# Wet and dry vacuum cleaner, 60 L

## Who needs it
Cleaning contractors, workshops and car valeters pick up dust, sludge and flood water with one machine. They wheel it about all day over rough floors.

## Goals
- Tank of 60 L, filled to the brim.
- At least 2,000 W rated input from one 230 V, 16 A socket, and a setting of about half power for light work.
- Suction stops by itself before water reaches the motor.
- One person empties a full machine, water and sludge, alone.
- Four tools with 40 mm ends travel on the machine.

## Fits and limits
- Takes the common 58 mm bayonet hose cuff.
- Passes a 600 mm doorway.
- At most 23 kg empty, without hose, tools and cord; can be lifted by hand into a van.
- Top of the push grip at least 900 mm above the floor.

## Loads and environment
- 600 N of water in the tank.
- 200 N of push at the grip.
- A fully blocked hose or filter must do no damage.
- Stands on a 10° slope when empty.
- Wet, gritty, indoors and out; splash-proof to IPX4.
- EN 60335-2-69.

## Business
- 20,000 a year.
- Middle price: cost matters, but the machine must last in trade use.
- We are an ordinary maker of cleaning machines. We and our regular suppliers cover plastics moulding, casting, machining, sheet metal, welding, tube and wire work, painting, plating, rubber, textiles, electrical parts and assembly.

## Design

## What 60 L and a blocked hose ask for

Two loads shape the machine. Water weighs 600 N, and with about 200 N of machine the wheels carry 800 N. A blocked hose lets the fans pull their full vacuum. For vacuum motors of this class I take 24 kPa, which presses the head down with π × 0.204² × 24,000 = 3.1 kN.

The tank stands upright in a wheeled trolley, with the motors in a head that lifts off.

| Question | Taken | Alternative, and why it loses |
|---|---|---|
| Tank | 0.8 mm stainless steel | 4 mm PP: by 0.92 E (t/r)^2.5 r/L an ideal cylinder buckles at about 27 kPa, before creep and holes; the steel one at 70 kPa |
| Power | two 1,100 W motors, each with its switch | one 2,200 W motor needs a speed controller in a damp head, and one failure stops work |
| Motor cooling | bypass motors, cooled by room air | flow-through motors draw wet tank air over their windings |
| Emptying | tipping tank plus drain hose | lifting it out means about 680 N; a drain alone leaves sludge |
| Overfill | float in the airway | a level probe needs a supply and a relay, and can foul |

## A thin tank under vacuum

The shell is 398 mm across and 515 mm high. Two rolled beads, 4 mm high, stiffen it, since holes and the drain's pressed flat weaken it. A flat 0.8 mm bottom would see 0.75 × 0.024 × (198/0.8)² = 1,100 MPa at a clamped edge, so the bottom has a 30 mm crown. It rises into the tank, so vacuum loads it mainly in tension. I estimate 109 MPa, still to be tested, against a yield of 230 MPa.

The 12 mm head seal is squeezed to 8.8 mm at the crest of the tank's curled rim, or 27 %. A hard land on the head's bowl stands on the curl beside it. The land carries the 3.1 kN, so vacuum cannot crush the seal and slacken the two over-centre latches.

## Keeping water from the motors

The hose blows into a deflector that turns the stream down. Air then passes the felt bag, which a basket holds open, and one central throat. For wet work the filter is taken out. A float stands in a cage below the throat, and water lifts it 52 mm onto a rubber seat of 76 mm bore. Vacuum holds it there with π × 0.038² × 24,000 = 109 N until the motors stop.

Both motors draw from one room under the motor plate. If one stands still, air would leak back through its fan, so a loose disc closes its port. Raised, each disc leaves about 1,430 mm² into the fan. Two give 2,860 mm², more than the 2,600 mm² of the inlet's 57.6 mm neck.

A sponge strip keeps the wet exhaust from the motors' brushes. The cooling grille ends in a sloped trap that drains outside.

## Tipping without lifting

The tank turns on a tube behind it, and the user lifts a bar in front. With full water and about 80 N of tank, the hand needs 680 × 214/454 = 320 N. Draining first cuts this. The pivot lies 14 mm ahead of the rear axle, so its load helps to hold the castors down. A pin stops the tank at 95°.

The front of the rim sweeps up to about 799 mm. The push bar's underside is at 879 mm, so the tank swings beneath it. The latch levers must first be folded down again: left open, they would hit the handle's legs.

## Rolling and pushing

Two 150 mm wheels run at the back, and two 63 mm castors steer. Standing, a castor carries 800 × 228/414/2 = 220 N. If a hard push against a sill lifts the rear wheels, it carries 400 N; it is rated for 50 kg. A rear wheel carries up to 200 N standing. Even 400 N, with the whole weight on the axle, bends the 12 mm bar with 400 × 21/170 = 49 MPa, against a yield of about 400 MPa for bright bar.

The push handle is 22 × 1.5 mm steel tube. At the socket mouth, 200 N gives 200 × 680/2/464 = 147 MPa, against a yield of 235 MPa.

## Materials and processes at 20,000 a year

| Pieces | Material | Process, and what it asks |
|---|---|---|
| Tank shell, bottom | 304 stainless | pierce, roll, seam weld, roll beads; draw the bottom. Holes stay clear of beads |
| Base, axle clamps, inlet, deflector, grip brackets, backing strips, filter rim, basket, cage, check discs | PP | injection moulding: even walls, draft, ribs thinner than walls |
| Bowl, motor deck, inner cover; top cover | flame-retardant PP; flame-retardant ABS | injection moulding; slides for switch and cord holes |
| Motor plate, cord clamp; rear bracket, pivot caps, carry handle | PA6-GF30, flame-retardant for the first two | injection moulding, where load or heat rules out PP |
| Wheels | PP with TPE tyre | tyre moulded onto the wheel |
| Float | HDPE | blow moulding: round corners |
| Push handle, support tube, grip bar | S235 tube, chromed | saw, bend, drill; one bend radius per tube |
| Axle | free-cutting steel, zinc plated | turned from bright bar |
| Latch bases, levers; loops | 304 sheet; 301 wire | progressive stamping; wire bending |
| Seals, cushions | EPDM rubber and sponge | die cut if flat, otherwise compression moulded |
| Filter bag | polyester felt | formed hot, sewn to its rim |

Motors, switches, castors, drain fitting and hose, terminal block, fuse, capacitors, cord, the sponge strip, tube plugs, clips and fasteners are bought. Their seats follow catalogue sizes.

## Order of assembly

1. Trolley: castors, then the push handle with its screws while the wheels are not in the driver's way, then axle and wheels.
2. Tank: weld in the bottom, fold the foot, rivet the latches, then fit inlet, grip, drain, rear bracket and support tube.
3. Stand the tank in the trolley and screw the support tube's legs fast.
4. Head: motor plate into the bowl, then discs, cushions, motors, deck, inner cover, wiring and top cover. The float cage goes on from below.
5. Hang in the filter, put on the head and close the latches.

## Check against the brief

| Target | Verdict |
|---|---|
| 60 L to the brim | met: π × 1.982² × 5.03 − 1.8 = 60.3 L |
| 2,000 W, half power, one socket | met: 2 × 1,100 W, 9.6 A |
| Suction stops before water reaches the motor | to be tested; the float should shut with the water about 87 mm below its seat |
| One person empties it | **missed** for safety: with the tank at its tipping stop, a hand on the rim can topple the machine; the effort is to be tested: a full tank takes 320 N at the bar, less once drained |
| Four tools, 40 mm | met for size: sockets at least 46 mm wide; they are only 34 mm deep, so their hold on rough floors is to be tested |
| 58 mm cuff | met for the nose: 59 mm bore, then a taper that grips it; the fit of the lugs is to be tested |
| 600 mm doorway | met: 526 mm |
| 23 kg, lifted by hand | met for mass, 20.8 kg; **missed** for lifting by the carry handle: nothing locks the tank to the trolley, whose front then swings down |
| Grip at 900 mm | met as drawn, 901 mm; 1 mm does not cover the tolerances of bent tube, base and tyres, so the handle's legs must grow by their sum |
| 600 N of water | met by calculation for castors and axle; tank bottom and base to be tested |
| 200 N push | met for the tube, 147 MPa; sockets to be tested |
| Blocked hose or filter | to be tested |
| 10° slope | to be tested for tipping, estimated at 20° sideways, 24° backward; **missed** for rolling: without brakes the wheels must be chocked |
| IPX4, EN 60335-2-69 | to be tested |
| Middle price | not costed; parts, tools and assembly must be priced before release |
| Lasts in trade use | not shown: wear of motor brushes, castors, latches and handle sockets to be tested |

A lower machine would stand more firmly and put a shorter lever on the plastic sockets. But a 474 mm shell would hold only 55 L, and a bar 58 mm lower would have its top at 843 mm. So the shell is 515 mm high, which leaves 0.3 L for the fittings inside, and the grip is at 901 mm. Together they cost 0.4 kg and about 1° of tipping angle. The changes below eat into the 2.2 kg left under the limit, so the mass must be summed again with them.

Other weak spots:
- The float shuts at about 38 L of water, well short of the tank's volume. The buyer has yet to be asked whether that is enough.
- The bag has only about 0.19 m² of felt; how soon fine dust clogs it is to be tested.
- The exhaust room in the bowl has no drain. It must get one, with a valve if it leads down into the tank.
- With one motor running, its check disc is a narrow place in the airway; the airflow left at half power has to be measured.
- With the empty tank at its tipping stop, the castors are held down by an estimated 0.7 Nm only. Sludge sliding to the rim, or a hand leaning on it, can topple the machine backward. The axle must move back, which lengthens the trolley, and the push bar must follow, or the user's feet will strike the tail; how far has to be worked out for a hand's weight on the rim.
- The trolley needs a catch at its front before the machine can be lifted by the carry handle. Without one, it is lifted by the push bar and the trolley's front edge. People will grab the carry handle all the same, and the trolley's front can drop on their feet, so the catch must be fitted, and must snap shut by itself when the tank swings back down.
- There are no brakes. Both castors must have them, with pedals that a foot can reach past the trolley's skirt, and rubber tyres; their grip on 10° has to be tested with the front uphill, where they carry least.

Open points, not yet in the model that follows: axle position, front catch, castor brakes, the exhaust room's drain and longer handle legs. The first three hold up its release, since people could be hurt.

design.py (build123d, millimetres) builds the pieces and their assembly, and ends with product, the parts list, where each made piece names the folder of its shop programs. Its other words: bodies: what moves as one, the first standing still; joins: how the copies of a body hold; joints: a tree, each at 0 in the pose drawn; stops: copies that meet at the end of a range; followers: pushed along until they touch; rolls: how it runs on the floor; cables: drawn only; order: each copy with the way it comes from, and how far; show: about six seconds of the product at work; along: threaded on before the wire is fixed; carries: the load of its use; yearly: how many are made in a year; spec: the ratings, loads, sizes and flows of such a product. Part 1 of 2:

FILE: design.py
"""Wet and dry vacuum cleaner, 60 L, two motors."""
from functools import cache
from math import asin, cos, degrees, radians, sin, sqrt, tan

from build123d import *


wall, pilot, boss_r, boss_h, clear_d = 3, 3.3, 4.4, 15, 4.8  # mouldings, and their seats for 4.2 screws
UP = (Align.CENTER, Align.CENTER, Align.MIN)

# Trolley; z from the floor
base_wall, skirt_z, well_z, deck_z = 3.5, 68, 96, 130
well_r, bay_x, window_r, wing_x = 203, 193, 150, 263
castor_x, castor_y, castor_r, castor_h, trail = 145, -208, 31.5, 80, 22
tool_sockets, socket_r = [(castor_x, castor_y), (188, -158)], 24
axle_y, axle_d, wheel_r, rim_r, hub_x, hub_l, wheel_w = 228, 12, 75, 69, 197.2, 33, 28
clamp_x, clamp_z, clamp_pitch, cradle_x = 184, wheel_r - 7, 30, 11
clip_x, tail_y = hub_x + hub_l + 3, axle_y + wheel_r + 9
groove_d, groove_w, axle_end = 9, 1.15, clip_x + 4.5  # for DIN 6799 clips
tube_d, tube_wall, handle_x, handle_bend, leg_angle = 22, 1.5, 245, 60, 34
leg_end, leg_knee, leg_screws, handle_top = -48, 217, (45, 90), (247, 890)  # along the leg; y and z
lower_mouth, upper_mouth, upper_y, sleeve_h = -8, 164, 125, 16
LEG = Plane((0, 32, 118), (-1, 0, 0), (0, cos(radians(leg_angle)), sin(radians(leg_angle))))
support_d, support_wall, support_x, support_y, support_z, support_bend = 16, 1.5, 153, axle_y - 14, 234, 48  # the tank tips ahead of the axle
post_h, post_r, post_screw_z = 46, 12, 120
stop_d, stop_l, stop_in, tank_tip = 8, 37, 5, 95  # the pin that ends the tipping

# Tank; z from its foot
tank_r, tank_h, sheet, curl_r, beads, bead_w, bead_h = 199, 515, 0.8, 5, (195, 313), 22, 4
pan_h, pan_crown, hem_z, hem_h = 12, 30, 1.5 * sheet, 8  # the crown carries 24 kPa of vacuum
inlet_z, inlet_bore, spigot_r, inlet_face = 390, 59, 32, 246  # socket for the 58 mm bayonet hose cuff
collar_l, lug_gap, ramp_h = 18, 7, 2  # ramps behind the collar draw the cuff's nose into the deflector's taper
inlet_screws = [(x, z) for x in (-35, 35) for z in (-25, 25)]
grip_z, grip_y, grip_x, grip_l, pivot_z = 130, 240, 57, 171, support_z - well_z
strip_screws = [(x, z) for x in (-72, 72) for z in (-11, 11)]
gasket_t, washer_t, seal_gap, strip_seat, inlet_seat = 3, 3, 2.2, 176, 187.5
pad_r, pad_rim, stud_r, stud_hole, seal_bore = tank_r - sheet - seal_gap, 2.4, 4.8, 11.4, 9.3
strip_size, flange_size, gasket_size = (172, 48), (101, 92), (94, 86)
cap_x, cap_pitch, cap_seat, cap_t = 52, 28, support_y + support_d / 2 + 0.3, 4
drain_z, drain_d, drain_seat, drain_t, drain_gap = 48, 41.9, 28, 4, 3.4  # G1 1/4
hose_clip_z, hose_d, hose_bore = 360, 38, 32
hose_y, hose_top = tank_r + 6 + hose_d / 2, hose_clip_z + 30
latch_x, latch_z, latch_t, latch_rivets, rivet_hole = tank_r + 10, 486, 1.2, (-13, -28), 3.2
ear_y, ear_r, flange_h, tail_l = 8, 4.5, 5, 35
lever_y, lever_back, lever_l, lever_top, eye, eye_d = 9.5, 6.7, 53, 4.6, (-3, -14), 2.8
cheek = [(lever_back, lever_top), (-4.5, lever_top), (-10.1, -12), (-10.1, -19), (lever_back - flange_h, -29), (lever_back - flange_h, -47), (lever_back, -47)]
tongue_y, cheek_radii = lever_y - 2 * latch_t - 0.6, (0, 3, 2, 2, 2, 1)
wire_d, loop_y, loop_bend, loop_reach = 2.5, 14.5, 5, 10.5
loop_preload = 7  # degrees that its hook is bent further than it sits: each latch pulls with about 110 N

# Head; z from the tank's rim
rim_z, band_top, knee_z, top_z, recess_z, step_z = 11.8, 67, 164, 222, 196, 209
motor_x, motor_z, fan_r, fan_h, motor_h = 88, -15, 72.5, 65, 170
seal_t, sponge_t, sponge_gap, cushion_t, cushion_gap = 12, 8, 5.5, 6, 5.2
plate_z, plate_r, lip_z, gutter_z, deck_r, ledge_z = -38, 184, 33.5, 45.5, 198.5, 77
deck_under, roof_z = motor_z + fan_h + sponge_gap, motor_z + motor_h + sponge_gap + wall
deck_line = [(deck_r, lip_z), (194, lip_z), (192.6, gutter_z), (171, gutter_z), (168, deck_under + 1.5), (0, deck_under + 1.5)]
port_r, disc_r, disc_h, chamber_r = 30, 34, 11, 47  # check valves
bowl_floor, throat_z, seat_z, float_seat_r, float_seat_t, land_r = -57, -77.5, -90, 38, 3, 206
bowl_line = [(212.6, -16), (212, rim_z - 1.5), (191.5, rim_z - 1.5), (188, plate_z - 5), (170, plate_z - 5), (165, bowl_floor - 1.5), (128, bowl_floor - 1.5), (80, throat_z + 1.5), (42, throat_z + 1.5), (41, seat_z - 1)]
cover_line = [(205, rim_z - 1), (198.5, band_top - 1.5), (194.5, band_top - 1.5), (193.5, ledge_z - 1.5), (172, ledge_z - 1.5), (150, roof_z - 1.5), (0, roof_z - 1.5)]
filter_r, filter_wall, basket_z, basket_wall, basket_ribs = 200.4, 2, -64.5, 3.5, 16
curl_z = lambda r: sqrt((curl_r + sheet) ** 2 - (tank_r + curl_r - r) ** 2) - curl_r - sheet
filter_z = curl_z(filter_r) + filter_wall / 2  # it lies on the inner shoulder of the curl
filter_line = [(filter_r, filter_z), (196.3, filter_z), (194.2, -46), (172, -69), (139, -69), (135, -88)]
bag_line, felt = [(140.4, -72), (100, -274), (0, -274)], 2
basket_line = [(131, basket_z), (114, -165), (106, -165), (89, -263)]
cage_line, cage_ribs = [(53.5, throat_z - boss_h), (52, -255)], 8
float_r, float_h, float_top, float_neck, float_wall, float_slope = 49.5, 104, 120, 30, 3, tan(radians(30))
seat_r = fan_r + 5
mirrored = lambda x, y: [(i * x, j * y) for i in (-1, 1) for j in (-1, 1)]
motors = [(-motor_x, 0), (motor_x, 0)]
plate_screws, deck_screws, cover_screws, top_screws = mirrored(115, 100), [*mirrored(135, 86), (0, -60), (0, 60)], mirrored(129, 129), [(-72, -120), (72, -120), (-52, 108), (52, 108)]
cage_screws = [(68 * cos(radians(a)), 68 * sin(radians(a))) for a in (0, 90, 180, 270)]
carry_screws = [(x, y) for x in (-14, 14) for y in (-121, 119)]
vents, vent_w, vent_pitch = 35, 6, 3.3  # outlets at the back
trap_x, trap_y, trap_z, trap_fall, grille_y = 37, 30, roof_z - 22, 0.05, -24
side_x, panel_tilt, switch_x, switch_hole = 100, 14, 35, (22, 30)
PANEL = Plane((0, -158.5, 188), (1, 0, 0), (0, -cos(radians(panel_tilt)), sin(radians(panel_tilt))))
carry_r, carry_h, carry_w, carry_depth, hook_y = 290, 22, 34, 14, 145
cord_z, cord_y, cord_pitch, clamp_t, sleeve_d = roof_z + 7.5, 135, 20, 4, 13.5
block_y, block_z, capacitor_at, lead_y, collar_h = 74, roof_z + 6, (78, 66), 44, 8
poles, tab_x, tab_y = (-31, -22, -4.5, 4.5, 22, 31), 5.5, 6  # the terminal block's poles: two for motor 1, live, neutral, two for motor 2
fuse_d, fuse_z = 5.2, 18  # between the two sides of the live pole
hook_z = tank_h - latch_z + rim_z + wire_d / 2 + 0.05
disc_travel = motor_z - plate_z - wall - disc_h
float_z = cage_line[-1][1] + 0.1
float_travel = cage_line[0][1] - float_z - float_h - (float_r - float_seat_r) * float_slope


def turned(*points):
    """A body of revolution about Z through (r, z) points."""
    with BuildPart() as p:
        with BuildSketch(Plane.XZ):
            Polygon(*points)
        revolve(axis=Axis.Z)
    return p.part


def cone(r0, z0, r1, z1):
    return turned((0, z0), (r0, z0), (r1, z1), (0, z1))


def ring(r0, r1, z0, z1):
    return turned((r0, z0), (r1, z0), (r1, z1), (r0, z1))


def dish(line, thick, radius):
    """An even wall of revolution along a centre line with rounded corners."""
    with BuildPart() as p:
        with BuildSketch(Plane.XZ):
            with BuildLine():
                FilletPolyline(*line, radius=radius)
            trace(line_width=thick)
            split(bisect_by=Plane.YZ)
        revolve(axis=Axis.Z)
    return p.part


def tapered(outline, z0, z1, angle, inset=0):
    """An outline at z0, drawn in by inset and extruded to z1; it narrows toward z1 by the draft angle."""
    with BuildPart() as p:
        with BuildSketch(Plane.XY.offset(z0)):
            add(outline)
            if inset:
                offset(amount=-inset, kind=Kind.INTERSECTION)
        extrude(amount=z1 - z0)
        draft(p.faces().filter_by(Plane.XY, reverse=True), Plane.XY.offset(z0), angle if z1 > z0 else -angle)
    return p.part


def outline(*points, radii=()):
    """A polygon; radii round its first corners."""
    with BuildSketch() as s:
        Polygon(*points)
        for corner, radius in zip(points, radii):
            if radius:
                fillet(s.vertices().sort_by_distance(corner)[0], radius)
    return s.sketch


def slab(width, height, radius):
    with BuildSketch() as s:
        RectangleRounded(width, height, radius)
    return s.sketch


def rib(a, b, z0, z1, root=2.4):
    """A drafted rib from a to b, with its root at z0."""
    a, b = Vector(a), Vector(b)
    with BuildSketch(Plane((a + b) / 2, b - a, (0, 0, 1))) as s:
        Rectangle((b - a).length, root)
    return tapered(s.sketch, z0, z1, 0.6)


def boss(z0, z1, r=boss_r, hole=pilot):
    """A screw boss with its root at z0 and its mouth at z1."""
    lean = abs(z1 - z0) * 0.01
    return turned((hole / 2 - lean, z0), (r + lean, z0), (r, z1), (hole / 2, z1))


def post(z0, z1, t=0):
    """The hollow cone that carries a boss to z1; with t, the room in it."""
    return cone(8 + (z1 - z0) * 0.04 - t, z0 - t, 8 - t, z1 - boss_h - t)


def pipe(points, d, thick, radius):
    """Bent tube, or wire if thick is 0."""
    with BuildPart() as p:
        with BuildLine() as path:
            FilletPolyline(*points, radius=radius)
        with BuildSketch(Plane(points[0], z_dir=Vector(points[1]) - Vector(points[0]))):
            Circle(d / 2)
            if thick:
                Circle(d / 2 - thick, mode=Mode.SUBTRACT)
        sweep(path=path.line)
    return p.part


def drum(r):
    """The room within r of the tank's axis, for fittings built along Z, which points out of the wall."""
    return Plane.XZ * cone(r, -100, r, 100)


def radial(angle, z):
    """Z points out of the tank's wall, at an angle from the front."""
    return Rot(Z=angle) * Pos(0, 0, z) * Rot(X=90)


def round_from(x):
    return degrees(asin(x / tank_r))


# Trolley

@cache
def base_body(t=0):
    """The base as a solid, less t all round."""
    low = skirt_z - t
    with BuildSketch() as plan:
        with BuildLine():
            ThreePointArc((-232, -250), (0, -268), (232, -250))
            Polyline((232, -250), (240, 340), (-240, 340), (-232, -250))
        make_face()
        fillet(plan.vertices().group_by(Axis.Y)[0], 66)
    wings = tapered(outline(*[(x * wing_x, y) for x, y in ((-1, -120), (1, -120), (1, 340), (-1, 340))]), low, 260, 1, t)
    sleeve = (230, sleeve_h), (wing_x - 2, sleeve_h), (wing_x + 4, -30), (227, -30)
    with BuildPart() as sleeves:
        with BuildSketch(LEG.offset(upper_mouth - t)):
            add(outline(*sleeve, radii=(12, 12)))
            offset(amount=-t)
        extrude(amount=-100)
        split(bisect_by=Plane((0, upper_y + t, 180), z_dir=(0, 1, -0.05)))
        with BuildSketch(LEG.offset(lower_mouth - t)):
            add(outline(*sleeve, radii=(5, 5)))
            offset(amount=-t)
        extrude(amount=-160)
        mirror(about=Plane.YZ)
        add(wings, mode=Mode.INTERSECT)
    with BuildPart() as p:
        add(wings)
        split(bisect_by=Plane(LEG.from_local_coords((0, -tube_d / 2 - t, 0)), z_dir=-LEG.y_dir))
        add(tapered(plan.sketch, low, 240, 3, t))
        with BuildSketch(Plane.YZ):
            add(outline((25, deck_z), (tail_y - 8, 278), (tail_y, 40), (-300, 40), (-300, deck_z), radii=(200, 110)))
            offset(amount=-t)
        extrude(amount=300, both=True, mode=Mode.INTERSECT)
        add(sleeves.part)
        add(turned((0, 50), (window_r + t - 1, 50), (window_r + t, well_z - t), (well_r + t, well_z - t), (well_r + 10 + t, deck_z - t / 7), (well_r + 14 + t, 240), (0, 240)), mode=Mode.SUBTRACT)
        add(tapered(outline((-bay_x, 45), (bay_x, 45), (bay_x, 400), (-bay_x, 400)), well_z - t, 240, -2, -t), mode=Mode.SUBTRACT)
        with Locations(*[(s * x, y) for x, y in tool_sockets for s in (-1, 1)]):
            add(cone(socket_r - 1 + t, well_z - t, socket_r + t, deck_z + 1), mode=Mode.SUBTRACT)
    return p.part


@cache
def base_openings():
    """Tunnels for the handle's legs, open below, slots for their screws, and the wheel arches."""
    r, x = tube_d / 2 + 0.2, handle_x
    reach = lambda s: LEG.from_local_coords((0, -r, s)).Y + 1
    with BuildPart() as p:
        with BuildSketch(LEG.offset(leg_end - 4)):
            add(outline((x - r, r), (x + r, r), (x + r + 0.6, -40), (x - r - 0.6, -40), radii=(r - 0.2, r - 0.2)))
        extrude(amount=260)
        with BuildSketch(Plane.YZ):
            Polygon((-10, 60), (reach(lower_mouth) + 3, 60), (reach(lower_mouth) - 1, 140), (-6, 140))
            Polygon((upper_y - 4, 140), (reach(upper_mouth) + 3, 140), (reach(upper_mouth) - 2, 240), (upper_y + 1, 240))
        extrude(amount=300, both=True, mode=Mode.INTERSECT)
    with BuildPart() as arches:
        with BuildSketch(Plane.YZ.offset(wing_x - 8)):
            with Locations((tail_y - 102, 58)):
                Circle(88)
        extrude(amount=20)
    slots = [Pos(LEG.from_local_coords((-x, -(tube_d + base_wall) / 2, s))) * tapered(slab(4.7, 6, 2.2), -5, 5, 1) for s in leg_screws]
    return [s for part in (p.part, arches.part, *slots) for s in (part, part.mirror(Plane.YZ))]


leg_screw_seats = [Plane(LEG.from_local_coords((x, -tube_d / 2 - base_wall, s)), z_dir=-LEG.y_dir).location for x in (-handle_x, handle_x) for s in leg_screws]
stop_seat = Pos(0, support_y, support_z) * Rot(X=-90)
post_screw_seats = [Pos(x, support_y + post_r - 0.2, post_screw_z) * Rot(X=-90) for x in (-support_x, support_x)]
clamp_screws = [(x, axle_y + y / 2) for x in (-clamp_x, clamp_x) for y in (-clamp_pitch, clamp_pitch)]


def make_base():
    under = well_z - base_wall
    with BuildPart() as ribs:
        for s in (-1, 1):
            for x, y in ((wing_x, 60), (wing_x, -40), (wing_x, -115), (90, -270)):
                add(rib((s * x / 2, y / 2), (s * x, y), 170 if y > 0 else deck_z, skirt_z + 4, 3.6 if y > 0 else 3))
            for x, y in ((40, 130), (100, 100), (support_x, 60), (clamp_x - cradle_x, 160), (clamp_x + cradle_x, 160)):
                add(rib((s * x, y), (s * x, tail_y), well_z, skirt_z + 4 if x < window_r else wheel_r + 0.5))
            add(rib((s * (clamp_x - cradle_x), axle_y), (s * (clamp_x + cradle_x), axle_y), well_z, wheel_r + 3, 4))  # saddle for the axle
            with Locations((s * castor_x, castor_y)), PolarLocations(0, 3, 90 + s * 35, 180):  # they tie the castor's boss to socket, well and skirt
                add(rib((-68, 0), (68, 0), deck_z, castor_h, 3.6))
        add(rib((0, -140), (0, -270), deck_z, skirt_z + 4, 3))
        add(base_body(base_wall / 2), mode=Mode.INTERSECT)
        with BuildSketch(Plane.YZ):
            with Locations((axle_y, wheel_r)):
                Circle(axle_d / 2)
                Polygon((-axle_d / 2, 0), (axle_d / 2, 0), (axle_d / 2 + 2, -20), (-axle_d / 2 - 2, -20))
        extrude(amount=hub_x, both=True, mode=Mode.SUBTRACT)
    with BuildPart() as p:
        add(base_body())
        add(base_body(base_wall), mode=Mode.SUBTRACT)
        add(base_openings(), mode=Mode.SUBTRACT)
        add(ribs.part)
        with Locations(*clamp_screws):
            add(boss(under, clamp_z))
        with Locations((-support_x, support_y), (support_x, support_y)):
            add(turned((support_d / 2 + 0.05, well_z), (post_r, well_z), (post_r - 0.45, well_z + post_h), (support_d / 2 + 0.5, well_z + post_h)))
        with Locations((-castor_x, castor_y), (castor_x, castor_y)):
            add(cone(9.7, under, 9.5, castor_h))
            add(cone(5.3, castor_h, 5.1, well_z), mode=Mode.SUBTRACT)
        with Locations(*post_screw_seats):
            Cylinder(clear_d / 2, 10, mode=Mode.SUBTRACT)
    return p.part


handle_side = [LEG.from_local_coords((-handle_x, 0, s)) for s in (leg_end, leg_knee)] + [Vector(handle_x, *handle_top)]
handle_path = handle_side + [Vector(-v.X, v.Y, v.Z) for v in reversed(handle_side)]
support_path = [(s * support_x, support_y, z) for s, z in ((1, well_z), (1, support_z), (-1, support_z), (-1, well_z))]


def make_push_handle():
    with BuildPart() as p:
        add(pipe(handle_path, tube_d, tube_wall, handle_bend))
        with Locations(*leg_screw_seats):
            Cylinder(pilot / 2, 16, mode=Mode.SUBTRACT)
    return p.part


def make_tube_plug():
    bore = tube_d / 2 - tube_wall
    with BuildPart() as p:
        add(cone(tube_d / 2 - 1, -1.5, tube_d / 2, 0))
        add(ring(bore - 3, bore - 1.5, 0, 12))
        with Locations((0, 0, 4), (0, 0, 7), (0, 0, 10)):  # ribs that fold back in the tube
            add(ring(bore - 2, bore + 0.4, 0, 0.8))
    return p.part


def make_support_tube():
    with BuildPart() as p:
        add(pipe(support_path, support_d, support_wall, support_bend))
        with Locations(*post_screw_seats):
            Cylinder(pilot / 2, 16, mode=Mode.SUBTRACT)
        with Locations(stop_seat):
            Cylinder(stop_d / 2 + 0.05, support_d, align=UP, mode=Mode.SUBTRACT)
    return p.part


def make_stop_pin():
    return cone(stop_d / 2, 0, stop_d / 2, stop_l)


def make_axle():
    with BuildPart() as p:
        Cylinder(axle_d / 2, 2 * axle_end)
        chamfer(p.edges().filter_by(GeomType.CIRCLE), 0.5)
        with Locations((0, 0, clip_x), (0, 0, -clip_x - groove_w)):
            add(ring(groove_d / 2, axle_d, 0, groove_w), mode=Mode.SUBTRACT)
    return p.part


def make_axle_clamp():
    axle = wheel_r - clamp_z
    with BuildPart() as p:
        add(tapered(slab(2 * cradle_x + 3, clamp_pitch + 12, 3), 0, -base_wall, 2))
        for x in (-cradle_x, cradle_x):
            add(rib((x, -12), (x, 12), 0, axle - 2))
        with Locations(Pos(0, 0, axle) * Rot(Y=90)):
            Cylinder(axle_d / 2, 40, mode=Mode.SUBTRACT)
        with GridLocations(0, clamp_pitch, 1, 2):
            Cylinder(clear_d / 2, 10, mode=Mode.SUBTRACT)
    return p.part


def make_wheel():
    """Z points outward; the face is at hub_l, the spokes lie behind it."""
    inner, bore = hub_l - wheel_w, axle_d / 2 + 0.15
    with BuildPart() as p:
        add(turned((bore, 0), (bore + 3.2, 0), (bore + 3.6, hub_l - wall), (rim_r - 3.4, hub_l - wall), (rim_r - 2.9, inner), (rim_r, inner), (rim_r - 0.4, hub_l), (bore + 0.35, hub_l)))
        with PolarLocations(0, 8):
            add(rib((bore + 2, 0), (rim_r - 2, 0), hub_l - 1, inner + 2, 2))
    return p.part


def make_tyre():
    with BuildPart() as p:
        add(turned((rim_r, hub_l - wheel_w), (wheel_r, hub_l - wheel_w), (wheel_r, hub_l), (rim_r - 0.4, hub_l)))
        fillet(p.edges().filter_by(GeomType.CIRCLE).group_by(SortBy.RADIUS)[-1], 4)
    return p.part


def make_castor_stem():
    return turned((0, -5), (22, -5), (22, -2), (15, 0), (5, 0), (5, 35), (0, 35))


def make_castor_fork():
    axle = castor_r - castor_h
    with BuildPart() as p:
        with BuildSketch(Plane.YZ):
            add(outline((trail + 13, axle - 9), (trail - 7, axle - 9), (-18, -12), (22, -12), radii=(8, 8)))
        extrude(amount=15, both=True)
        Box(25, 100, 200, mode=Mode.SUBTRACT)
        add(cone(25, -13, 24, -5))
        with Locations(Pos(0, trail, axle) * Rot(Y=90)):
            Cylinder(4, 34)
    return p.part


def make_castor_wheel():
    with BuildPart() as p:
        Cylinder(castor_r, 24)
        fillet(p.edges().filter_by(GeomType.CIRCLE), 5)
        Hole(4.1)
        with Locations((0, 0, 10), (0, 0, -12)):
            add(ring(9, castor_r - 7, 0, 2), mode=Mode.SUBTRACT)
    return p.part


# Tank; fittings are built along Z, outward from the tank's axis, with Y up

inlet_holes = lambda d: [(0, 0, 2 * spigot_r + 1)] + [(x, z, d) for x, z in inlet_screws]
strip_holes = [(x, z, stud_hole) for x, z in strip_screws]
tank_holes = [(a + round_from(x), z0 + z, d) for a, z0, holes in ((0, inlet_z, inlet_holes(stud_hole)), (0, grip_z, strip_holes), (180, pivot_z, strip_holes)) for x, z, d in holes]
tank_holes += [(a, latch_z + z, rivet_hole) for a in (90, 270) for z in latch_rivets] + [(180, drain_z, drain_d + 0.6), (180, hose_clip_z, rivet_hole)]


def drain_boss(t=0):
    """The flat for the drain's washers, pressed out of the wall."""
    return cone(drain_seat + 9 - t / 2, tank_r - 7 - t, drain_seat + 1 - t / 2, tank_r + 1 - t)

def make_tank_shell():
    top = tank_h - curl_r - sheet
    with BuildPart() as p:
        with BuildSketch(Plane.XZ):
            with BuildLine():
                hem = tank_r - 3 * sheet
                Line((hem, hem_h), (hem, hem_z))
                start = JernArc((hem, hem_z), (0, -1), hem_z, 180) @ 1
                for z in beads:
                    Line(start, (tank_r, z - bead_w / 2))
                    start = ThreePointArc((tank_r, z - bead_w / 2), (tank_r + bead_h, z), (tank_r, z + bead_w / 2)) @ 1
                Line(start, (tank_r, top))
                JernArc((tank_r, top), (0, 1), curl_r, -270)
                offset(amount=sheet, side=Side.LEFT)
            make_face()
        revolve(axis=Axis.Z)
        with Locations(radial(180, drain_z)):
            add(drain_boss() - drum(tank_r - sheet / 2))
            add(drain_boss(sheet), mode=Mode.SUBTRACT)
        for angle, z, d in tank_holes:
            add(radial(angle, z) * cone(d / 2, tank_r - 10, d / 2, tank_r + 2), mode=Mode.SUBTRACT)
    return p.part


pan_r = tank_r - 1.5 * sheet
pan_line = [(pan_r, hem_z), (pan_r, pan_h), (70, pan_h + pan_crown), (0, pan_h + pan_crown)]
pan_radii = [4, 500]


def make_tank_bottom():
    return dish(pan_line, sheet, pan_radii)

def studs(screws, root, body):
    """Blind bosses that reach through the tank's wall to the pad inside, tied to their fitting by upright ribs."""
    mouth = sqrt(pad_r**2 - (abs(screws[0][0]) + 5) ** 2)
    with BuildPart() as p:
        for x in sorted({x for x, _ in screws}):
            add(rib((x, -50), (x, 50), root, 180))
        add(body, mode=Mode.INTERSECT)
        add(drum(tank_r + 2), mode=Mode.SUBTRACT)
        with Locations(*screws):
            add(cone(stud_r, mouth, stud_r + (root - mouth) * 0.01, root))
            add(cone(2.05, mouth, 2.05 - (root - mouth) * 0.009, root), mode=Mode.SUBTRACT)
        add(drum(pad_r), mode=Mode.SUBTRACT)
    return p.part


@cache
def inlet_body(t=0):
    with BuildPart() as p:
        add(tapered(slab(116, 92, 15), tank_r - 15, 224 - t, 6, t))
        add(tapered(slab(98, 80, 12), 215, inlet_face - t, 6, t))
        if not t:
            fillet(p.faces().sort_by(Axis.Z)[-1].edges(), 3)
    return p.part


def lug_ramp():
    """A quarter turn of ramp behind the collar, and the stop at its end."""
    r, back = inlet_bore / 2, inlet_face - collar_l
    with BuildPart() as p:
        add(ring(r - 1, r + 2.2, back - ramp_h - 1, back))
        split(bisect_by=Plane.ZX)
        split(bisect_by=Plane((0, 0, back), z_dir=(ramp_h / r, 0, 1)))
        add(tapered(Pos(r + 0.5, -2) * slab(3, 5, 0.5), back, back - lug_gap + 1.5, 1))
    return p.part


def make_inlet_housing():
    r = inlet_bore / 2
    with BuildPart() as p:
        add(inlet_body())
        add(inlet_body(wall), mode=Mode.SUBTRACT)
        add(cone(r + 2.2, inlet_face - collar_l, r + 2.4, inlet_face - 1))
        with PolarLocations(0, 2, -105):
            add(lug_ramp())
        add(drum(tank_r), mode=Mode.SUBTRACT)
        add(studs(inlet_screws, inlet_face - wall, inlet_body(wall / 2)))
        add(inlet_opening(), mode=Mode.SUBTRACT)
    return p.part


def inlet_opening():
    """The bore, with a sunk rim and two ways for the lugs of the hose cuff."""
    with BuildPart() as p:
        add(cone(inlet_bore / 2 + 3.7, inlet_face - 1, inlet_bore / 2 + 4.5, inlet_face + 1))
        add(cone(inlet_bore / 2 - 0.25, inlet_face - collar_l - lug_gap, inlet_bore / 2, inlet_face + 1))
        add(tapered(slab(inlet_bore + 5.6, 14, 1), inlet_face + 1, inlet_face - collar_l - 1, 0.6))
    return p.part


def pad_recess(size):
    """The room for the seals, inside the pad's rim."""
    with BuildPart() as p:
        add(tapered(slab(*size, 6), tank_r, 165, 1, pad_rim))
        add(drum(pad_r), mode=Mode.SUBTRACT)
    return p.part


def wall_pad(size, screws, seat):
    """A plate inside the tank, with level seats for its screws; its rim bears on the wall and sets the squeeze of the seals."""
    with BuildPart() as p:
        add(tapered(slab(*size, 6), tank_r, 165, 1))
        add(drum(pad_r - wall), mode=Mode.SUBTRACT)
        with Locations(*screws):
            add(cone(5.2, seat, 5.6, tank_r))
            add(cone(2.5, seat - 10, 2.9, tank_r), mode=Mode.SUBTRACT)
        add(drum(tank_r - sheet), mode=Mode.INTERSECT)
        add(pad_recess(size), mode=Mode.SUBTRACT)
    return p.part


def hood(t=0):
    """The deflector's dome and spigot; with t, the passage in them, which tapers for the hose cuff."""
    end = inlet_face - collar_l - lug_gap + t
    with BuildPart() as p:
        add(turned((0, 141 + t), (spigot_r - 0.7 - t, 141 + t), (spigot_r - 0.2 - t, pad_r - 2), (spigot_r + (0.3 - t if t else -0.5), end), (0, end)))
        fillet(p.edges().sort_by(Axis.Z)[0], 29 - t)
    return p.part


def deflector_mouth():
    return tapered(Pos(0, -40) * slab(90, 56, 1), pad_r - wall - 5, 135, -3)


def make_deflector():
    with BuildPart() as p:
        add(hood())
        add(deflector_mouth(), mode=Mode.SUBTRACT)
        add(wall_pad(flange_size, inlet_screws, inlet_seat))
        add(hood(wall), mode=Mode.SUBTRACT)
    return p.part


def make_backing_strip():
    return wall_pad(strip_size, strip_screws, strip_seat)


def make_inlet_gasket():
    r, (width, height) = tank_r - sheet, gasket_size
    with BuildPart() as p:
        with BuildSketch(Plane.YZ.rotated((0, -round_from(width / 2), 0))):
            Polygon((-height / 2, r - gasket_t), (height / 2, r - gasket_t), (height / 2, r), (-height / 2, r))
        revolve(axis=Axis.Y, revolution_arc=2 * round_from(width / 2))
        for x, z, d in inlet_holes(seal_bore):  # cut flat, so they close up toward the axis
            with BuildPart(mode=Mode.SUBTRACT):
                for at in (r - 12, r + 1):
                    with BuildSketch(Plane(Pos(0, z) * Rot(Y=round_from(x))).offset(at)):
                        Ellipse(d / 2 * at / (r - gasket_t), d / 2)
                loft()
    return p.part


def make_sealing_washer():  # tight on its boss
    return ring(seal_bore / 2, 9, 0, washer_t)


def grip_body(t=0):
    with BuildPart() as p:
        with BuildSketch(Plane.YZ):
            add(outline((13.5, grip_y + 15.2), (-13.5, grip_y + 15.2), (-28, 170), (28, 170), radii=(15.2, 15.2)))
            offset(amount=-t)
        extrude(amount=100)
        add(tapered(Pos(grip_x + 16, 0) * slab(35, 70, 1), 160, 270, 1.2, t), mode=Mode.INTERSECT)
        if not t:
            fillet(p.faces().sort_by(Axis.X)[-1].edges().sort_by(Axis.Z)[1:], 3)
    return p.part


def grip_socket():
    return Pos(0, 0, grip_y) * Rot(Y=90) * cone(tube_d / 2 + 0.7, grip_x - 35, tube_d / 2 + 0.1, grip_l / 2 + 0.2)


def grip_room():
    with BuildPart() as p:
        add(grip_body(2.5))
        split(bisect_by=Plane.XY.offset(grip_y - 6), keep=Keep.BOTTOM)
        with Locations(Pos(0, 0, grip_y) * Rot(Y=90)):
            Cylinder(tube_d / 2 + 2.2, 300, mode=Mode.SUBTRACT)
    return p.part


def make_grip_bracket():
    with BuildPart() as p:
        add(grip_body())
        add(grip_room(), mode=Mode.SUBTRACT)
        add(drum(tank_r), mode=Mode.SUBTRACT)
        add(studs(strip_screws[2:], grip_y - 5.5, grip_body(1)))
        add(grip_socket(), mode=Mode.SUBTRACT)
    return p.part


def make_grip_bar():
    return ring(tube_d / 2 - tube_wall, tube_d / 2, -grip_l / 2, grip_l / 2)


cap_screws = mirrored(cap_x, cap_pitch / 2)


def rear_body(t=0):
    return tapered(slab(176, 50, 8), 170, support_y - support_d / 2 - 2 - t, 2, t)


def make_rear_bracket():
    back, r = support_y - support_d / 2 - 2, support_d / 2 + 0.2
    with BuildPart() as stop:  # the tipped tank lies on the stop pin here
        add(rib((-9, 20.5), (9, 20.5), back - 1, support_y, 4))
        split(bisect_by=Plane(Pos(0, 0, support_y) * Rot(X=90 - tank_tip)).offset(-stop_d / 2), keep=Keep.BOTTOM)
    with BuildPart() as p:
        add(rear_body())
        add(rear_body(wall), mode=Mode.SUBTRACT)
        for x, top in ((cap_x - 10, cap_seat), (cap_x + 10, cap_seat), (9, cap_seat + 10)):  # forks for the tube; the inner pair runs beside the stop pin
            add([rib((s * x, -20), (s * x, 23), back - 1, top, 3.6) for s in (-1, 1)])
        add(stop.part)
        with Locations(*cap_screws):
            add(boss(back, cap_seat))
        with BuildSketch(Plane.YZ):
            with Locations((0, support_y)):
                Circle(r)
                Polygon((-r, 0), (r, 0), (r + 0.4, 30), (-r - 0.4, 30))
        extrude(amount=80, both=True, mode=Mode.SUBTRACT)
        add(drum(tank_r), mode=Mode.SUBTRACT)
        add(studs(strip_screws, back - wall, rear_body(wall / 2)))
    return p.part


def make_pivot_cap():  # shuts two forks round the support tube
    with BuildPart() as p:
        add(tapered(slab(26, cap_pitch + 12, 4), 0, cap_t, 2))
        with GridLocations(0, cap_pitch, 1, 2):
            Cylinder(clear_d / 2, 10, mode=Mode.SUBTRACT)
    return p.part


def channel(back, way, half):
    """A long U of latch sheet with its back at x = back; its legs point along way."""
    with BuildPart() as p:
        with BuildSketch():
            for t, mode in ((0, Mode.ADD), (latch_t, Mode.SUBTRACT)):
                x, y = back + way * t, half - t
                add(outline((x, -y), (x, y), (back + way * 20, y), (back + way * 20, -y), radii=[2 * latch_t - t] * 2), mode=mode)
        extrude(amount=60, both=True)
    return p.part


def make_latch_base():
    """The origin is the lever's pivot, and X points out from the tank."""
    back = tank_r - latch_x
    with BuildPart() as p:
        add(channel(back, 1, ear_y))
        with BuildSketch(Plane.XZ):
            Circle(ear_r)
            Rectangle(-back, 2 * ear_r, align=(Align.MAX, Align.CENTER))
            add(outline((back + flange_h, -tail_l), (back + flange_h, 0), (back, 0), (back, -tail_l), radii=[1]))
            Circle(rivet_hole / 2, mode=Mode.SUBTRACT)
        extrude(amount=10, both=True, mode=Mode.INTERSECT)
        with Locations(*[Pos(back, 0, z) * Rot(Y=90) for z in latch_rivets]):
            Cylinder(rivet_hole / 2, 4, mode=Mode.SUBTRACT)
    return p.part


def make_latch_lever():
    with BuildPart() as p:
        add(channel(lever_back, -1, lever_y))
        with BuildSketch(Plane.XZ):
            add(outline(*cheek, radii=cheek_radii))
            Circle(rivet_hole / 2, mode=Mode.SUBTRACT)
            with Locations(eye):
                Circle(eye_d / 2, mode=Mode.SUBTRACT)
        extrude(amount=10, both=True, mode=Mode.INTERSECT)
        with BuildSketch(Plane.YZ.offset(lever_back)):
            add(outline((-tongue_y, -lever_l), (tongue_y, -lever_l), (tongue_y, 0), (-tongue_y, 0), radii=(5, 5)))
        extrude(amount=-latch_t)
    return p.part


loop_side = [(eye[0], 4.5, eye[1]), (eye[0], loop_y, eye[1]), (loop_reach, loop_y, 14), (loop_reach, loop_y, hook_z), (0, loop_y, hook_z)]
loop_path = loop_side + [(x, -y, z) for x, y, z in reversed(loop_side)]


def make_latch_loop():
    return pipe(loop_path, wire_d, 0, loop_bend)


def make_drain_fitting():
    r, tail = drain_d / 2, hose_bore / 2
    return turned((tail - 2, -20), (r, -20), (r, 0), (drain_seat, 0), (drain_seat, 4), (tail, 4), (tail, 26), (tail + 0.8, 26), (tail - 0.2, 32), (tail - 2, 32))


def make_drain_washer():
    return ring(drain_d / 2, drain_seat - 1, 0, drain_t)


def make_drain_nut():
    with BuildPart() as p:
        with BuildSketch():
            RegularPolygon(25, 6, major_radius=False)
            Circle(drain_d / 2, mode=Mode.SUBTRACT)
        extrude(amount=10)
        add(ring(drain_d / 2, drain_seat, 0, 2))
    return p.part


def make_drain_hose():
    return pipe([(0, 210, drain_z), (0, 290, drain_z), (0, 290, 190), (0, hose_y, 310), (0, hose_y, hose_top)], hose_d, (hose_d - hose_bore) / 2, 50)


def make_hose_clamp():
    return ring(hose_d / 2 - 0.5, hose_d / 2 + 0.2, 0, 8)


def make_drain_plug():
    r = hose_bore / 2
    return turned((0, 2), (r - 4, 2), (r - 3.5, -18), (r - 1, -18), (r + 0.8, -14), (r + 0.8, 0), (r + 6, 0), (r + 6, 6), (0, 6))


def make_hose_clip():
    with BuildPart() as p:
        with BuildSketch(Plane.XZ):
            with Locations((0, hose_y)):
                Circle(hose_d / 2 + 2.5)
                Rectangle(16, hose_y - tank_r, align=(Align.CENTER, Align.MAX))
                Circle(hose_d / 2, mode=Mode.SUBTRACT)
                Rectangle(hose_d - 6, hose_d, align=(Align.CENTER, Align.MIN), mode=Mode.SUBTRACT)
        extrude(amount=8, both=True)
        add(turned((0, tank_r), (rivet_hole / 2, tank_r), (rivet_hole / 2, tank_r + 3), (4, tank_r + 3), (4, hose_y), (0, hose_y)), mode=Mode.SUBTRACT)
    return p.part


# Filter and float

def make_filter_rim():
    with BuildPart() as p:
        add(dish(filter_line, filter_wall, 1.8))
        split(bisect_by=Plane.XY.offset(filter_line[-1][1] + 0.5))
    return p.part


def make_filter_bag():
    return dish(bag_line, felt, 12)


def cage_room(line, flats=0):
    """The room in a cage: round, or with a flat behind each window."""
    if not flats:
        return turned((0, line[0][1]), *line, (0, line[-1][1]))
    with BuildPart() as p:
        for tier in zip(line[::2], line[1::2]):
            for r, z in tier:
                with BuildSketch(Plane.XY.offset(z)):
                    RegularPolygon(r, flats)
            loft(ruled=True)
    return p.part


def cage(line, thick, flange_r, ribs, rib_w, notch, flats=0):
    """A flanged pot of one or two tiers with windows between its ribs."""
    top = line[0][1]
    with BuildPart() as p:
        add(cage_room([(r + thick, z - thick) for r, z in line], flats))
        add(cone(flange_r - 0.05, top - thick, flange_r, top))
        for (_, z1), (r, z0) in zip(line[::2], line[1::2]):
            half = radians(180 / ribs) - rib_w / 2 / r
            window = outline(*[(x * cos(half), y * x * sin(half)) for x, y in ((r - notch, -1), (r + 24, -1), (r + 24, 1), (r - notch, 1))])
            with PolarLocations(0, ribs, start_angle=180 / ribs):
                add(tapered(window, z0 - thick - 1, z1 - 10, 0.8), mode=Mode.SUBTRACT)
        add(cage_room(line, flats), mode=Mode.SUBTRACT)
    return p.part


def make_filter_basket():
    (top_r, top), *_, (low_r, low) = basket_line
    with BuildPart() as fin:  # behind each bar, against the full vacuum on a blinded bag
        for r, z in ((top_r - 9, top), (low_r - 11, low)):
            with BuildSketch(Plane.XY.offset(z)):
                Polygon((r, -1), (r + 22, -2), (r + 22, 2), (r, 1))
        loft()
        add(cage_room([(r + 1, z - 1) for r, z in basket_line]), mode=Mode.INTERSECT)
    with BuildPart() as p:
        add(cage(basket_line, basket_wall, 146, basket_ribs, 9, 1, flats=basket_ribs))
        with PolarLocations(0, basket_ribs):
            add(fin.part)
    return p.part


def make_float_cage():
    with BuildPart() as p:
        add(cage(cage_line, wall, 76, cage_ribs, 8, 2))
        with Locations(*[(x, y, cage_line[0][1]) for x, y in cage_screws]):
            Cylinder(clear_d / 2, 8, mode=Mode.SUBTRACT)
        with Locations((0, 0, cage_line[-1][1])):  # grit falls through
            Cylinder(float_neck - 10, 8, mode=Mode.SUBTRACT)
    return p.part


def make_float_seat():  # clamped between bowl and cage
    return ring(float_seat_r, 63.5, 0, float_seat_t)


def float_body(t=0):
    """The float stands on its open neck and traps air like a diving bell. Only its shoulder runs near the cage; its cone centres it in the seat."""
    with BuildPart() as p:
        with BuildSketch(Plane.XZ):
            add(outline((float_neck, 8), (float_r - 3, 14), (float_r, float_h), (float_r - (float_top - float_h) / float_slope, float_top), (-10, float_top), (-10, -20), (float_neck, -20), radii=(3, 8, 6, 30)))
            offset(amount=-t)
            split(bisect_by=Plane.YZ)
        revolve(axis=Axis.Z)
    return p.part


def make_float():
    with BuildPart() as p:
        add(float_body())
        add(float_body(float_wall), mode=Mode.SUBTRACT)
        split(bisect_by=Plane.XY)
    return p.part


# Head

def make_head_seal():  # seals on the tank's curl, and on the filter's rim inside it
    return ring(190.5, land_r - 0.3, 0, seal_t)


def make_bowl():
    with BuildPart() as ribs:  # they bear on the motor plate when the float shuts
        with PolarLocations(0, 6, start_angle=30):
            add(rib((62, 0), (169.5, 0), throat_z, plate_z))
        add(turned((0, 0), *bowl_line[3:-1], (0, throat_z + 1.5)), mode=Mode.INTERSECT)
    with BuildPart() as p:
        add(dish(bowl_line, wall, [4.5] + [3] * 7))
        split(bisect_by=Plane.XY.offset(seat_z))
        add(turned((181.6, plate_z - 4), (plate_r + 0.2, plate_z - 4), (plate_r, plate_z), (181.8, plate_z)))  # land for the motor plate
        add(turned((land_r - 0.1, rim_z - 2), (land_r + 2.5, rim_z - 2), (land_r + 2.3, curl_z(land_r)), (land_r, curl_z(land_r))))  # stands on the tank's curl and carries the vacuum past the seal
        add(turned((56, throat_z + 1), (58.4, throat_z + 1), (58.2, seat_z), (56.2, seat_z)))  # clamps the float's seat
        add(ribs.part)
        with Locations(*plate_screws):
            add(boss(bowl_floor, plate_z))
        with Locations(*cage_screws):
            add(boss(throat_z, cage_line[0][1]))
        with PolarLocations(latch_x + 1.2, 2):  # seats for the latch loops
            add(tapered(slab(6.4, 18, 1), rim_z - 2.8, rim_z, 1))
        with PolarLocations(latch_x + 3.1, 2):  # and their catches
            add(tapered(slab(2.6, 16, 1), rim_z - 4.5, rim_z + 4.5, 2))
    return p.part


def make_plate_seal():
    return ring(171.5, 181, 0, 5)


def make_motor_plate():  # carries 2.3 kN of vacuum
    top, crest, rib_top, low_top = plate_z + wall, motor_z - cushion_gap, motor_z + 8, motor_z - cushion_t - 1
    with BuildPart() as p:
        add(turned((0, plate_z), (plate_r, plate_z), (plate_r - 0.3, rib_top), (plate_r - 2.5, rib_top), (plate_r - 2.8, top), (0, top)))
        for y in (-125, -60, 0, 60, 125):
            x = sqrt((plate_r - 1.8) ** 2 - y * y) - 0.2
            add(rib((-x, y), (x, y), top, rib_top - 1, 2.8))
        for x in (-motor_x - 8, -30, 30, motor_x + 8):
            y = sqrt((plate_r - 1.8) ** 2 - x * x)
            add(rib((x, -y), (x, y), top, rib_top - 1, 2.8))
        with Locations(*motors):
            add(cone(seat_r - 0.1, low_top, seat_r + 0.2, rib_top), mode=Mode.SUBTRACT)
            add(turned((seat_r - 0.2, top), (seat_r + 3, top), (seat_r + 2.6, motor_z + 14), (seat_r + 0.3, motor_z + 14)))
            add(cone(chamber_r + 2.7, top, chamber_r + 2.5, crest))  # its crest seals on the cushion
            add(cone(chamber_r, top, chamber_r + 0.2, crest), mode=Mode.SUBTRACT)
            with PolarLocations(0, 6):  # guides for the check disc
                add(rib((disc_r + 0.8, 0), (chamber_r + 1, 0), top, low_top, 2))
            add(cone(port_r, plate_z, port_r + 0.2, top), mode=Mode.SUBTRACT)
            with GridLocations(0, 12, 1, 4):  # intake guard
                add(rib((-port_r - 2, 0), (port_r + 2, 0), plate_z, top, 3))
        with Locations(*deck_screws):
            add(post(top, deck_under))
            add(post(top, deck_under, wall), mode=Mode.SUBTRACT)
            add(boss(deck_under - boss_h, deck_under))
        with Locations(*[(x, y, top) for x, y in plate_screws]):
            Cylinder(clear_d / 2, 8, mode=Mode.SUBTRACT)
    return p.part


def make_check_disc():
    """It lifts with the airflow until its fins meet the motor, and shuts the port of a motor that stands."""
    with BuildPart() as p:
        add(cone(disc_r, 0, disc_r - 0.05, 2))
        with PolarLocations(0, 6):
            add(rib((disc_r - 7, 0), (disc_r - 1, 0), 2, disc_h, 1.8))
    return p.part


def make_motor_cushion():
    return turned((chamber_r - 3, 0), (seat_r, 0), (seat_r, 20), (fan_r + 1, 20), (fan_r - 0.5, 16), (fan_r - 0.5, cushion_t), (chamber_r - 3, cushion_t))


def make_motor():
    with BuildPart() as p:
        Cylinder(fan_r, fan_h, align=UP)
        Cylinder(26, 52, align=UP, mode=Mode.SUBTRACT)
        with Locations((0, 0, 44)), PolarLocations(fan_r / 2 + 5, 12):
            Box(fan_r, 14, 16, mode=Mode.SUBTRACT)
        with Locations((0, 0, fan_h)):
            Cylinder(44, 80, align=UP)
            Cylinder(42, motor_h - fan_h, align=UP)
        with Locations((0, 0, fan_h + 62)):
            Box(20, 98, 24)  # brush holders
        with Locations((0, 0, motor_h)):
            Cylinder(29, 16, mode=Mode.SUBTRACT)  # cooling air inlet
    return p.part


def make_motor_gasket():
    return ring(58, fan_r + 1.2, 0, sponge_t)


def make_top_ring():
    return ring(31, 43.2, 0, sponge_t)


def make_motor_deck():
    top, gutter, rib_top = deck_under + wall, gutter_z + wall / 2, deck_under + 25
    with BuildPart() as p:
        add(dish(deck_line, wall, 2))
        for at in deck_screws:  # a rib from each motor to the four screws round it
            add([rib(motor, at, top, rib_top, 2.8) for motor in motors if motor[0] * at[0] >= 0])
        add(rib(*motors, top, rib_top, 2.8))
        with Locations(*motors):
            add(turned((fan_r + 1.3, deck_under), (fan_r + 4, deck_under), (fan_r + 3.7, deck_under - 12), (fan_r + 1.6, deck_under - 12)))
            add(cone(56, top, 55.7, rib_top))
            add(cone(53, deck_under, 53.3, rib_top), mode=Mode.SUBTRACT)
        with Locations(*cover_screws):
            add(post(gutter, ledge_z - wall))
            add(post(gutter, ledge_z - wall, wall), mode=Mode.SUBTRACT)
            add(boss(ledge_z - wall - boss_h, ledge_z - wall))
        with Locations(*deck_screws):
            add(cone(8.4, top, 8.1, rib_top))
            add(cone(5.8, top, 6.1, rib_top), mode=Mode.SUBTRACT)
            add(cone(clear_d / 2, deck_under, clear_d / 2, top), mode=Mode.SUBTRACT)
    return p.part

def make_deck_seal():  # a strip joined to a ring, on the deck's lip: it parts the wet exhaust from the brush gear
    (r0, _), (r1, _), low = deck_line[1], deck_line[2], lip_z + wall / 2
    r0, r1 = r0 + 0.1, r1 + 0.2  # squeezed by a third, half on each side
    return turned((r0, low), (r0 + sponge_t, low), (r1 + sponge_t, low + 10), (r1, low + 10))


def vent_slots(z0, z1, inside):
    """A row of outlets, cut from z0 to z1 and from this radius outward."""
    with BuildPart() as p:
        with PolarLocations(inside + 10, vents, 90 - vent_pitch * (vents - 1) / 2, vent_pitch * vents):
            add(tapered(slab(20, vent_w + 1, 0.9), z0, z1, 0.8))
    return p.part


exhaust_slots, cooling_slots = (rim_z - 1, lip_z - wall / 2, 192), (band_top + 1, gutter_z + wall / 2, 196.2)  # below and above the deck's seal


def trap(t=0):
    """The trough under the cooling grille, plus t: splashes run down it to the front, away from motors and wiring."""
    with BuildPart() as p:
        add(tapered(Pos(0, trap_y - 120) * slab(2 * trap_x, 240, 8), roof_z + collar_h + 1, trap_z - 20, 1, -t))
        split(bisect_by=Plane((0, trap_y, trap_z), z_dir=(0, -trap_fall, 1)).offset(-t))
    return p.part


small_screws = [(x, block_y) for x in (-13, 13)] + [(s * capacitor_at[0], capacitor_at[1]) for s in (-1, 1)]
cord_screws = [(s * cord_pitch / 2, cord_y) for s in (-1, 1)]
cord_clamp_z = cord_z + 3.5

def make_inner_cover():
    with BuildPart() as under:
        with PolarLocations(motor_x, 2), PolarLocations(0, 5, -120, 300):  # ribs round each motor keep its top ring squeezed
            add(rib((45, 0), (185, 0), roof_z - 1, roof_z - 22))
        add(rib((45 - motor_x, 0), (motor_x - 45, 0), roof_z - 1, roof_z - 22))
        add(trap(wall))
        add(turned((0, ledge_z), *cover_line[-3:]), mode=Mode.INTERSECT)
    with BuildPart() as p:
        add(dish(cover_line, wall, 1.8))
        split(bisect_by=Plane.XY.offset(rim_z))
        add([vent_slots(*exhaust_slots), vent_slots(*cooling_slots)], mode=Mode.SUBTRACT)
        add(under.part)
        add(tapered(outline((-trap_x, trap_y), (trap_x, trap_y), (trap_x, -112), (-trap_x, -112), radii=(8, 8)), roof_z, roof_z + collar_h, 1, -2.3))
        add(trap(), mode=Mode.SUBTRACT)
        with Locations(*motors):
            add(turned((43.3, roof_z - wall), (46, roof_z - wall), (45.8, roof_z - 17), (43.6, roof_z - 17)))
        for at, r in (*[(m, 30) for m in motors], ((0, lead_y), 6)):  # collars keep water out of the cooling inlets and the hole for the leads
            with Locations(at):
                add(cone(r + 2.4, roof_z, r + 2.2, roof_z + collar_h))
                add(cone(r, roof_z - wall, r + 0.2, roof_z + collar_h), mode=Mode.SUBTRACT)
        with Locations(*top_screws):
            add(boss(roof_z, roof_z + boss_h))
        for screws, z in ((small_screws, block_z), (cord_screws, cord_clamp_z)):
            with Locations(*screws):
                add(turned((0, z - 18), (boss_r, z - 18), (boss_r + 0.2, roof_z - 1.5), (boss_r, z), (0, z)))
                add(cone(pilot / 2 - 0.15, z - boss_h, pilot / 2, z), mode=Mode.SUBTRACT)
        add(rib((-7, cord_y), (7, cord_y), roof_z, cord_z - 3.5))
        with Locations(*[(x, y, ledge_z) for x, y in cover_screws]):
            Cylinder(clear_d / 2, 8, mode=Mode.SUBTRACT)
    return p.part


def make_cord_clamp():
    with BuildPart() as p:
        add(tapered(slab(cord_pitch + 11, 11, 4), 0, clamp_t, 2))
        with GridLocations(cord_pitch, 0, 2, 1):
            Cylinder(clear_d / 2, 10, mode=Mode.SUBTRACT)
    return p.part


@cache
def top_body(t=0):
    """The top cover as a solid, less t all round."""
    high = top_z + 10
    with BuildPart() as side:
        add(tapered(outline((side_x + 2, -220), (240, -220), (240, 58), (side_x + 2, 58)), knee_z - 15, high, -2, -t))
        split(bisect_by=Plane((110, -152, knee_z + 1), z_dir=(0.16, -0.11, 1)).offset(-t))
        add(tapered(outline((side_x + 0.5, 50), (240, 50), (240, 220), (30, 220), (side_x + 0.5, 85)), step_z - t, high, -8, -t))
        mirror(about=Plane.YZ)
    with BuildPart() as panel:
        add(PANEL * tapered(outline((-67, 80), (-62, -25), (-32, -76), (32, -76), (62, -25), (67, 80), radii=[4] * 6), -t, 40, -18, -t))
    with BuildPart() as p:
        add(turned((0, band_top - t), (200 - t * 0.88, band_top - t), (187 - t, knee_z - t / 5), (172 - t * 0.77, top_z - t), (0, top_z - t)))
        if not t:
            fillet(p.edges().filter_by(GeomType.CIRCLE).sort_by(Axis.Z)[-1], 4)
        add([side.part, panel.part], mode=Mode.SUBTRACT)
        with BuildSketch(Plane.YZ):
            add(outline((-76, recess_z), (-100, top_z - 3), (-112, top_z + 1), (-112, high), (38, high), (35, recess_z), radii=(10, 20)))
            offset(amount=t, kind=Kind.INTERSECTION)
        extrude(amount=150, both=True, mode=Mode.SUBTRACT)
        add(tapered(outline((-56, 0), (56, 0), (56, 68), (-56, 68)), recess_z - t, high, -12, -t), mode=Mode.SUBTRACT)
        with Locations(*top_screws):
            add(cone(5 + t, roof_z + boss_h + wall - t, 6 + t, high), mode=Mode.SUBTRACT)
        with Locations(*carry_screws):
            add(cone(boss_r + 0.3 + t, top_z - boss_h - t, boss_r + 0.7 + t, high), mode=Mode.SUBTRACT)
    return p.part


switch_seats = [PANEL.location * Pos(x, 0) for x in (-switch_x, switch_x)]
cord_hole = Pos(0, 183.6, cord_z) * Rot(X=-90)
cord_entry = cord_hole * Rot(X=14.5) * Pos(0, 0, wall / 2)  # the sleeve sits square to the wall


def switch_cut_outs():
    """22 x 30 on the panel's back, where the switch latches; the lower edge runs out level for the slide, under the bezel."""
    (w, h), fall = switch_hole, tan(radians(panel_tilt))
    with BuildPart() as p:
        with BuildSketch(Plane.YZ):
            Polygon((h / 2, -3), (h / 2, 100), (-h / 2 - 100 * fall, 100), (-h / 2 + 3 * fall, -3))
        extrude(amount=w / 2, both=True)
    return [seat * Pos(0, 0, -wall) * p.part for seat in switch_seats]


def weep_holes():  # the trap's water leaves here
    return [Rot(Z=a) * tapered(Pos(198, 0) * slab(12, 10, 1), band_top - 1, ledge_z + 3, 2) for a in (30, 150)]


def make_top_cover():
    with BuildPart() as p:
        add(top_body())
        add(top_body(wall), mode=Mode.SUBTRACT)
        with Locations((0, grille_y)):  # cooling air grille; its duct reaches down into the trap, and the air climbs out again
            add(tapered(slab(59, 92, 5), recess_z - wall, trap_z + 8, 0.6))
            add(tapered(slab(53.6, 86.6, 2.3), recess_z - wall, trap_z + 8, -0.6), mode=Mode.SUBTRACT)
        with Locations((0, grille_y, recess_z)), GridLocations(27, 8.5, 2, 10):
            Box(24, 6.2, 8, mode=Mode.SUBTRACT)
        with Locations(*[(x, y, roof_z + boss_h) for x, y in top_screws], *[(x, y, top_z - boss_h) for x, y in carry_screws]):
            Cylinder(clear_d / 2, 8, mode=Mode.SUBTRACT)
        add(switch_cut_outs() + weep_holes(), mode=Mode.SUBTRACT)
        with Locations(cord_hole):
            Cylinder(sleeve_d / 2, 12, mode=Mode.SUBTRACT)
    return p.part


def carry_arch(t=0):
    """The grip as a solid, less t; the room in it runs out below."""
    w, top, low = carry_w / 2 - t, carry_r - t, carry_r - carry_depth - 8 * t
    with BuildPart() as p:
        with BuildSketch(Plane.XZ):
            add(outline((-w + 1, top), (w - 1, top), (w + t / 2, low), (-w - t / 2, low), radii=[8 - t] * 2))
        revolve(axis=Axis.X)
        split(bisect_by=Plane.XY.offset(carry_r - carry_h - t))
    return Pos(0, 0, carry_h - carry_r) * p.part


def cord_hook(t=0):
    with BuildPart() as p:
        add(tapered(Pos(0, hook_y) * slab(32, 13, 5), -t, 28 - t, 3, t))
        with BuildSketch(Plane.XZ):
            add(outline((-17, 28), (17, 28), (17, -10), (-17, -10), radii=(13, 13)))
            offset(amount=-t)
        extrude(amount=200, both=True, mode=Mode.INTERSECT)
    return p.part


def make_carry_handle():
    with BuildPart() as p:
        add([carry_arch(), cord_hook()])
        add(tapered(Pos(0, -118) * slab(72, 48, 6), 0, 4, 3))  # the arch runs into each foot with its full wall
        add(tapered(Pos(0, 118) * slab(48, 76, 6), 0, 4, 3))
        add([carry_arch(wall), cord_hook(wall)], mode=Mode.SUBTRACT)
        with Locations(*carry_screws):
            add(boss(0, -boss_h))
    return p.part


def make_switch():
    """Fixed part of a double-pole rocker switch for the 22 x 30 cut-out."""
    w, h = switch_hole
    with BuildPart() as p:
        Box(w + 3, h + 6, 2.5, align=UP)
        Box(w - 0.1, h - 0.1, 6, align=UP)
        with Locations((0, 0, -22)):
            Box(w - 0.1, h - 0.1, 22, align=UP)
        with BuildSketch(Plane.YZ):  # latching fingers
            Polygon((-h / 2 - 0.6, -wall), (h / 2 + 0.6, -wall), (h / 2 - 1, -12), (-h / 2 + 1, -12))
        extrude(amount=4, both=True)
        with Locations((0, 0, -26)), GridLocations(2 * tab_x, 2 * tab_y, 2, 2):
            Box(6.3, 0.8, 8)
        with Locations((0, 0, -2)):
            Box(18.6, 27.6, 10, align=UP, mode=Mode.SUBTRACT)
    return p.part


def make_rocker():
    with BuildPart() as p:
        with BuildSketch(Plane.YZ):
            Polygon((-12.5, 3), (0, -2), (12.5, 1), (12.5, 9), (-12, 13))
        extrude(amount=9.2, both=True)
    return p.part
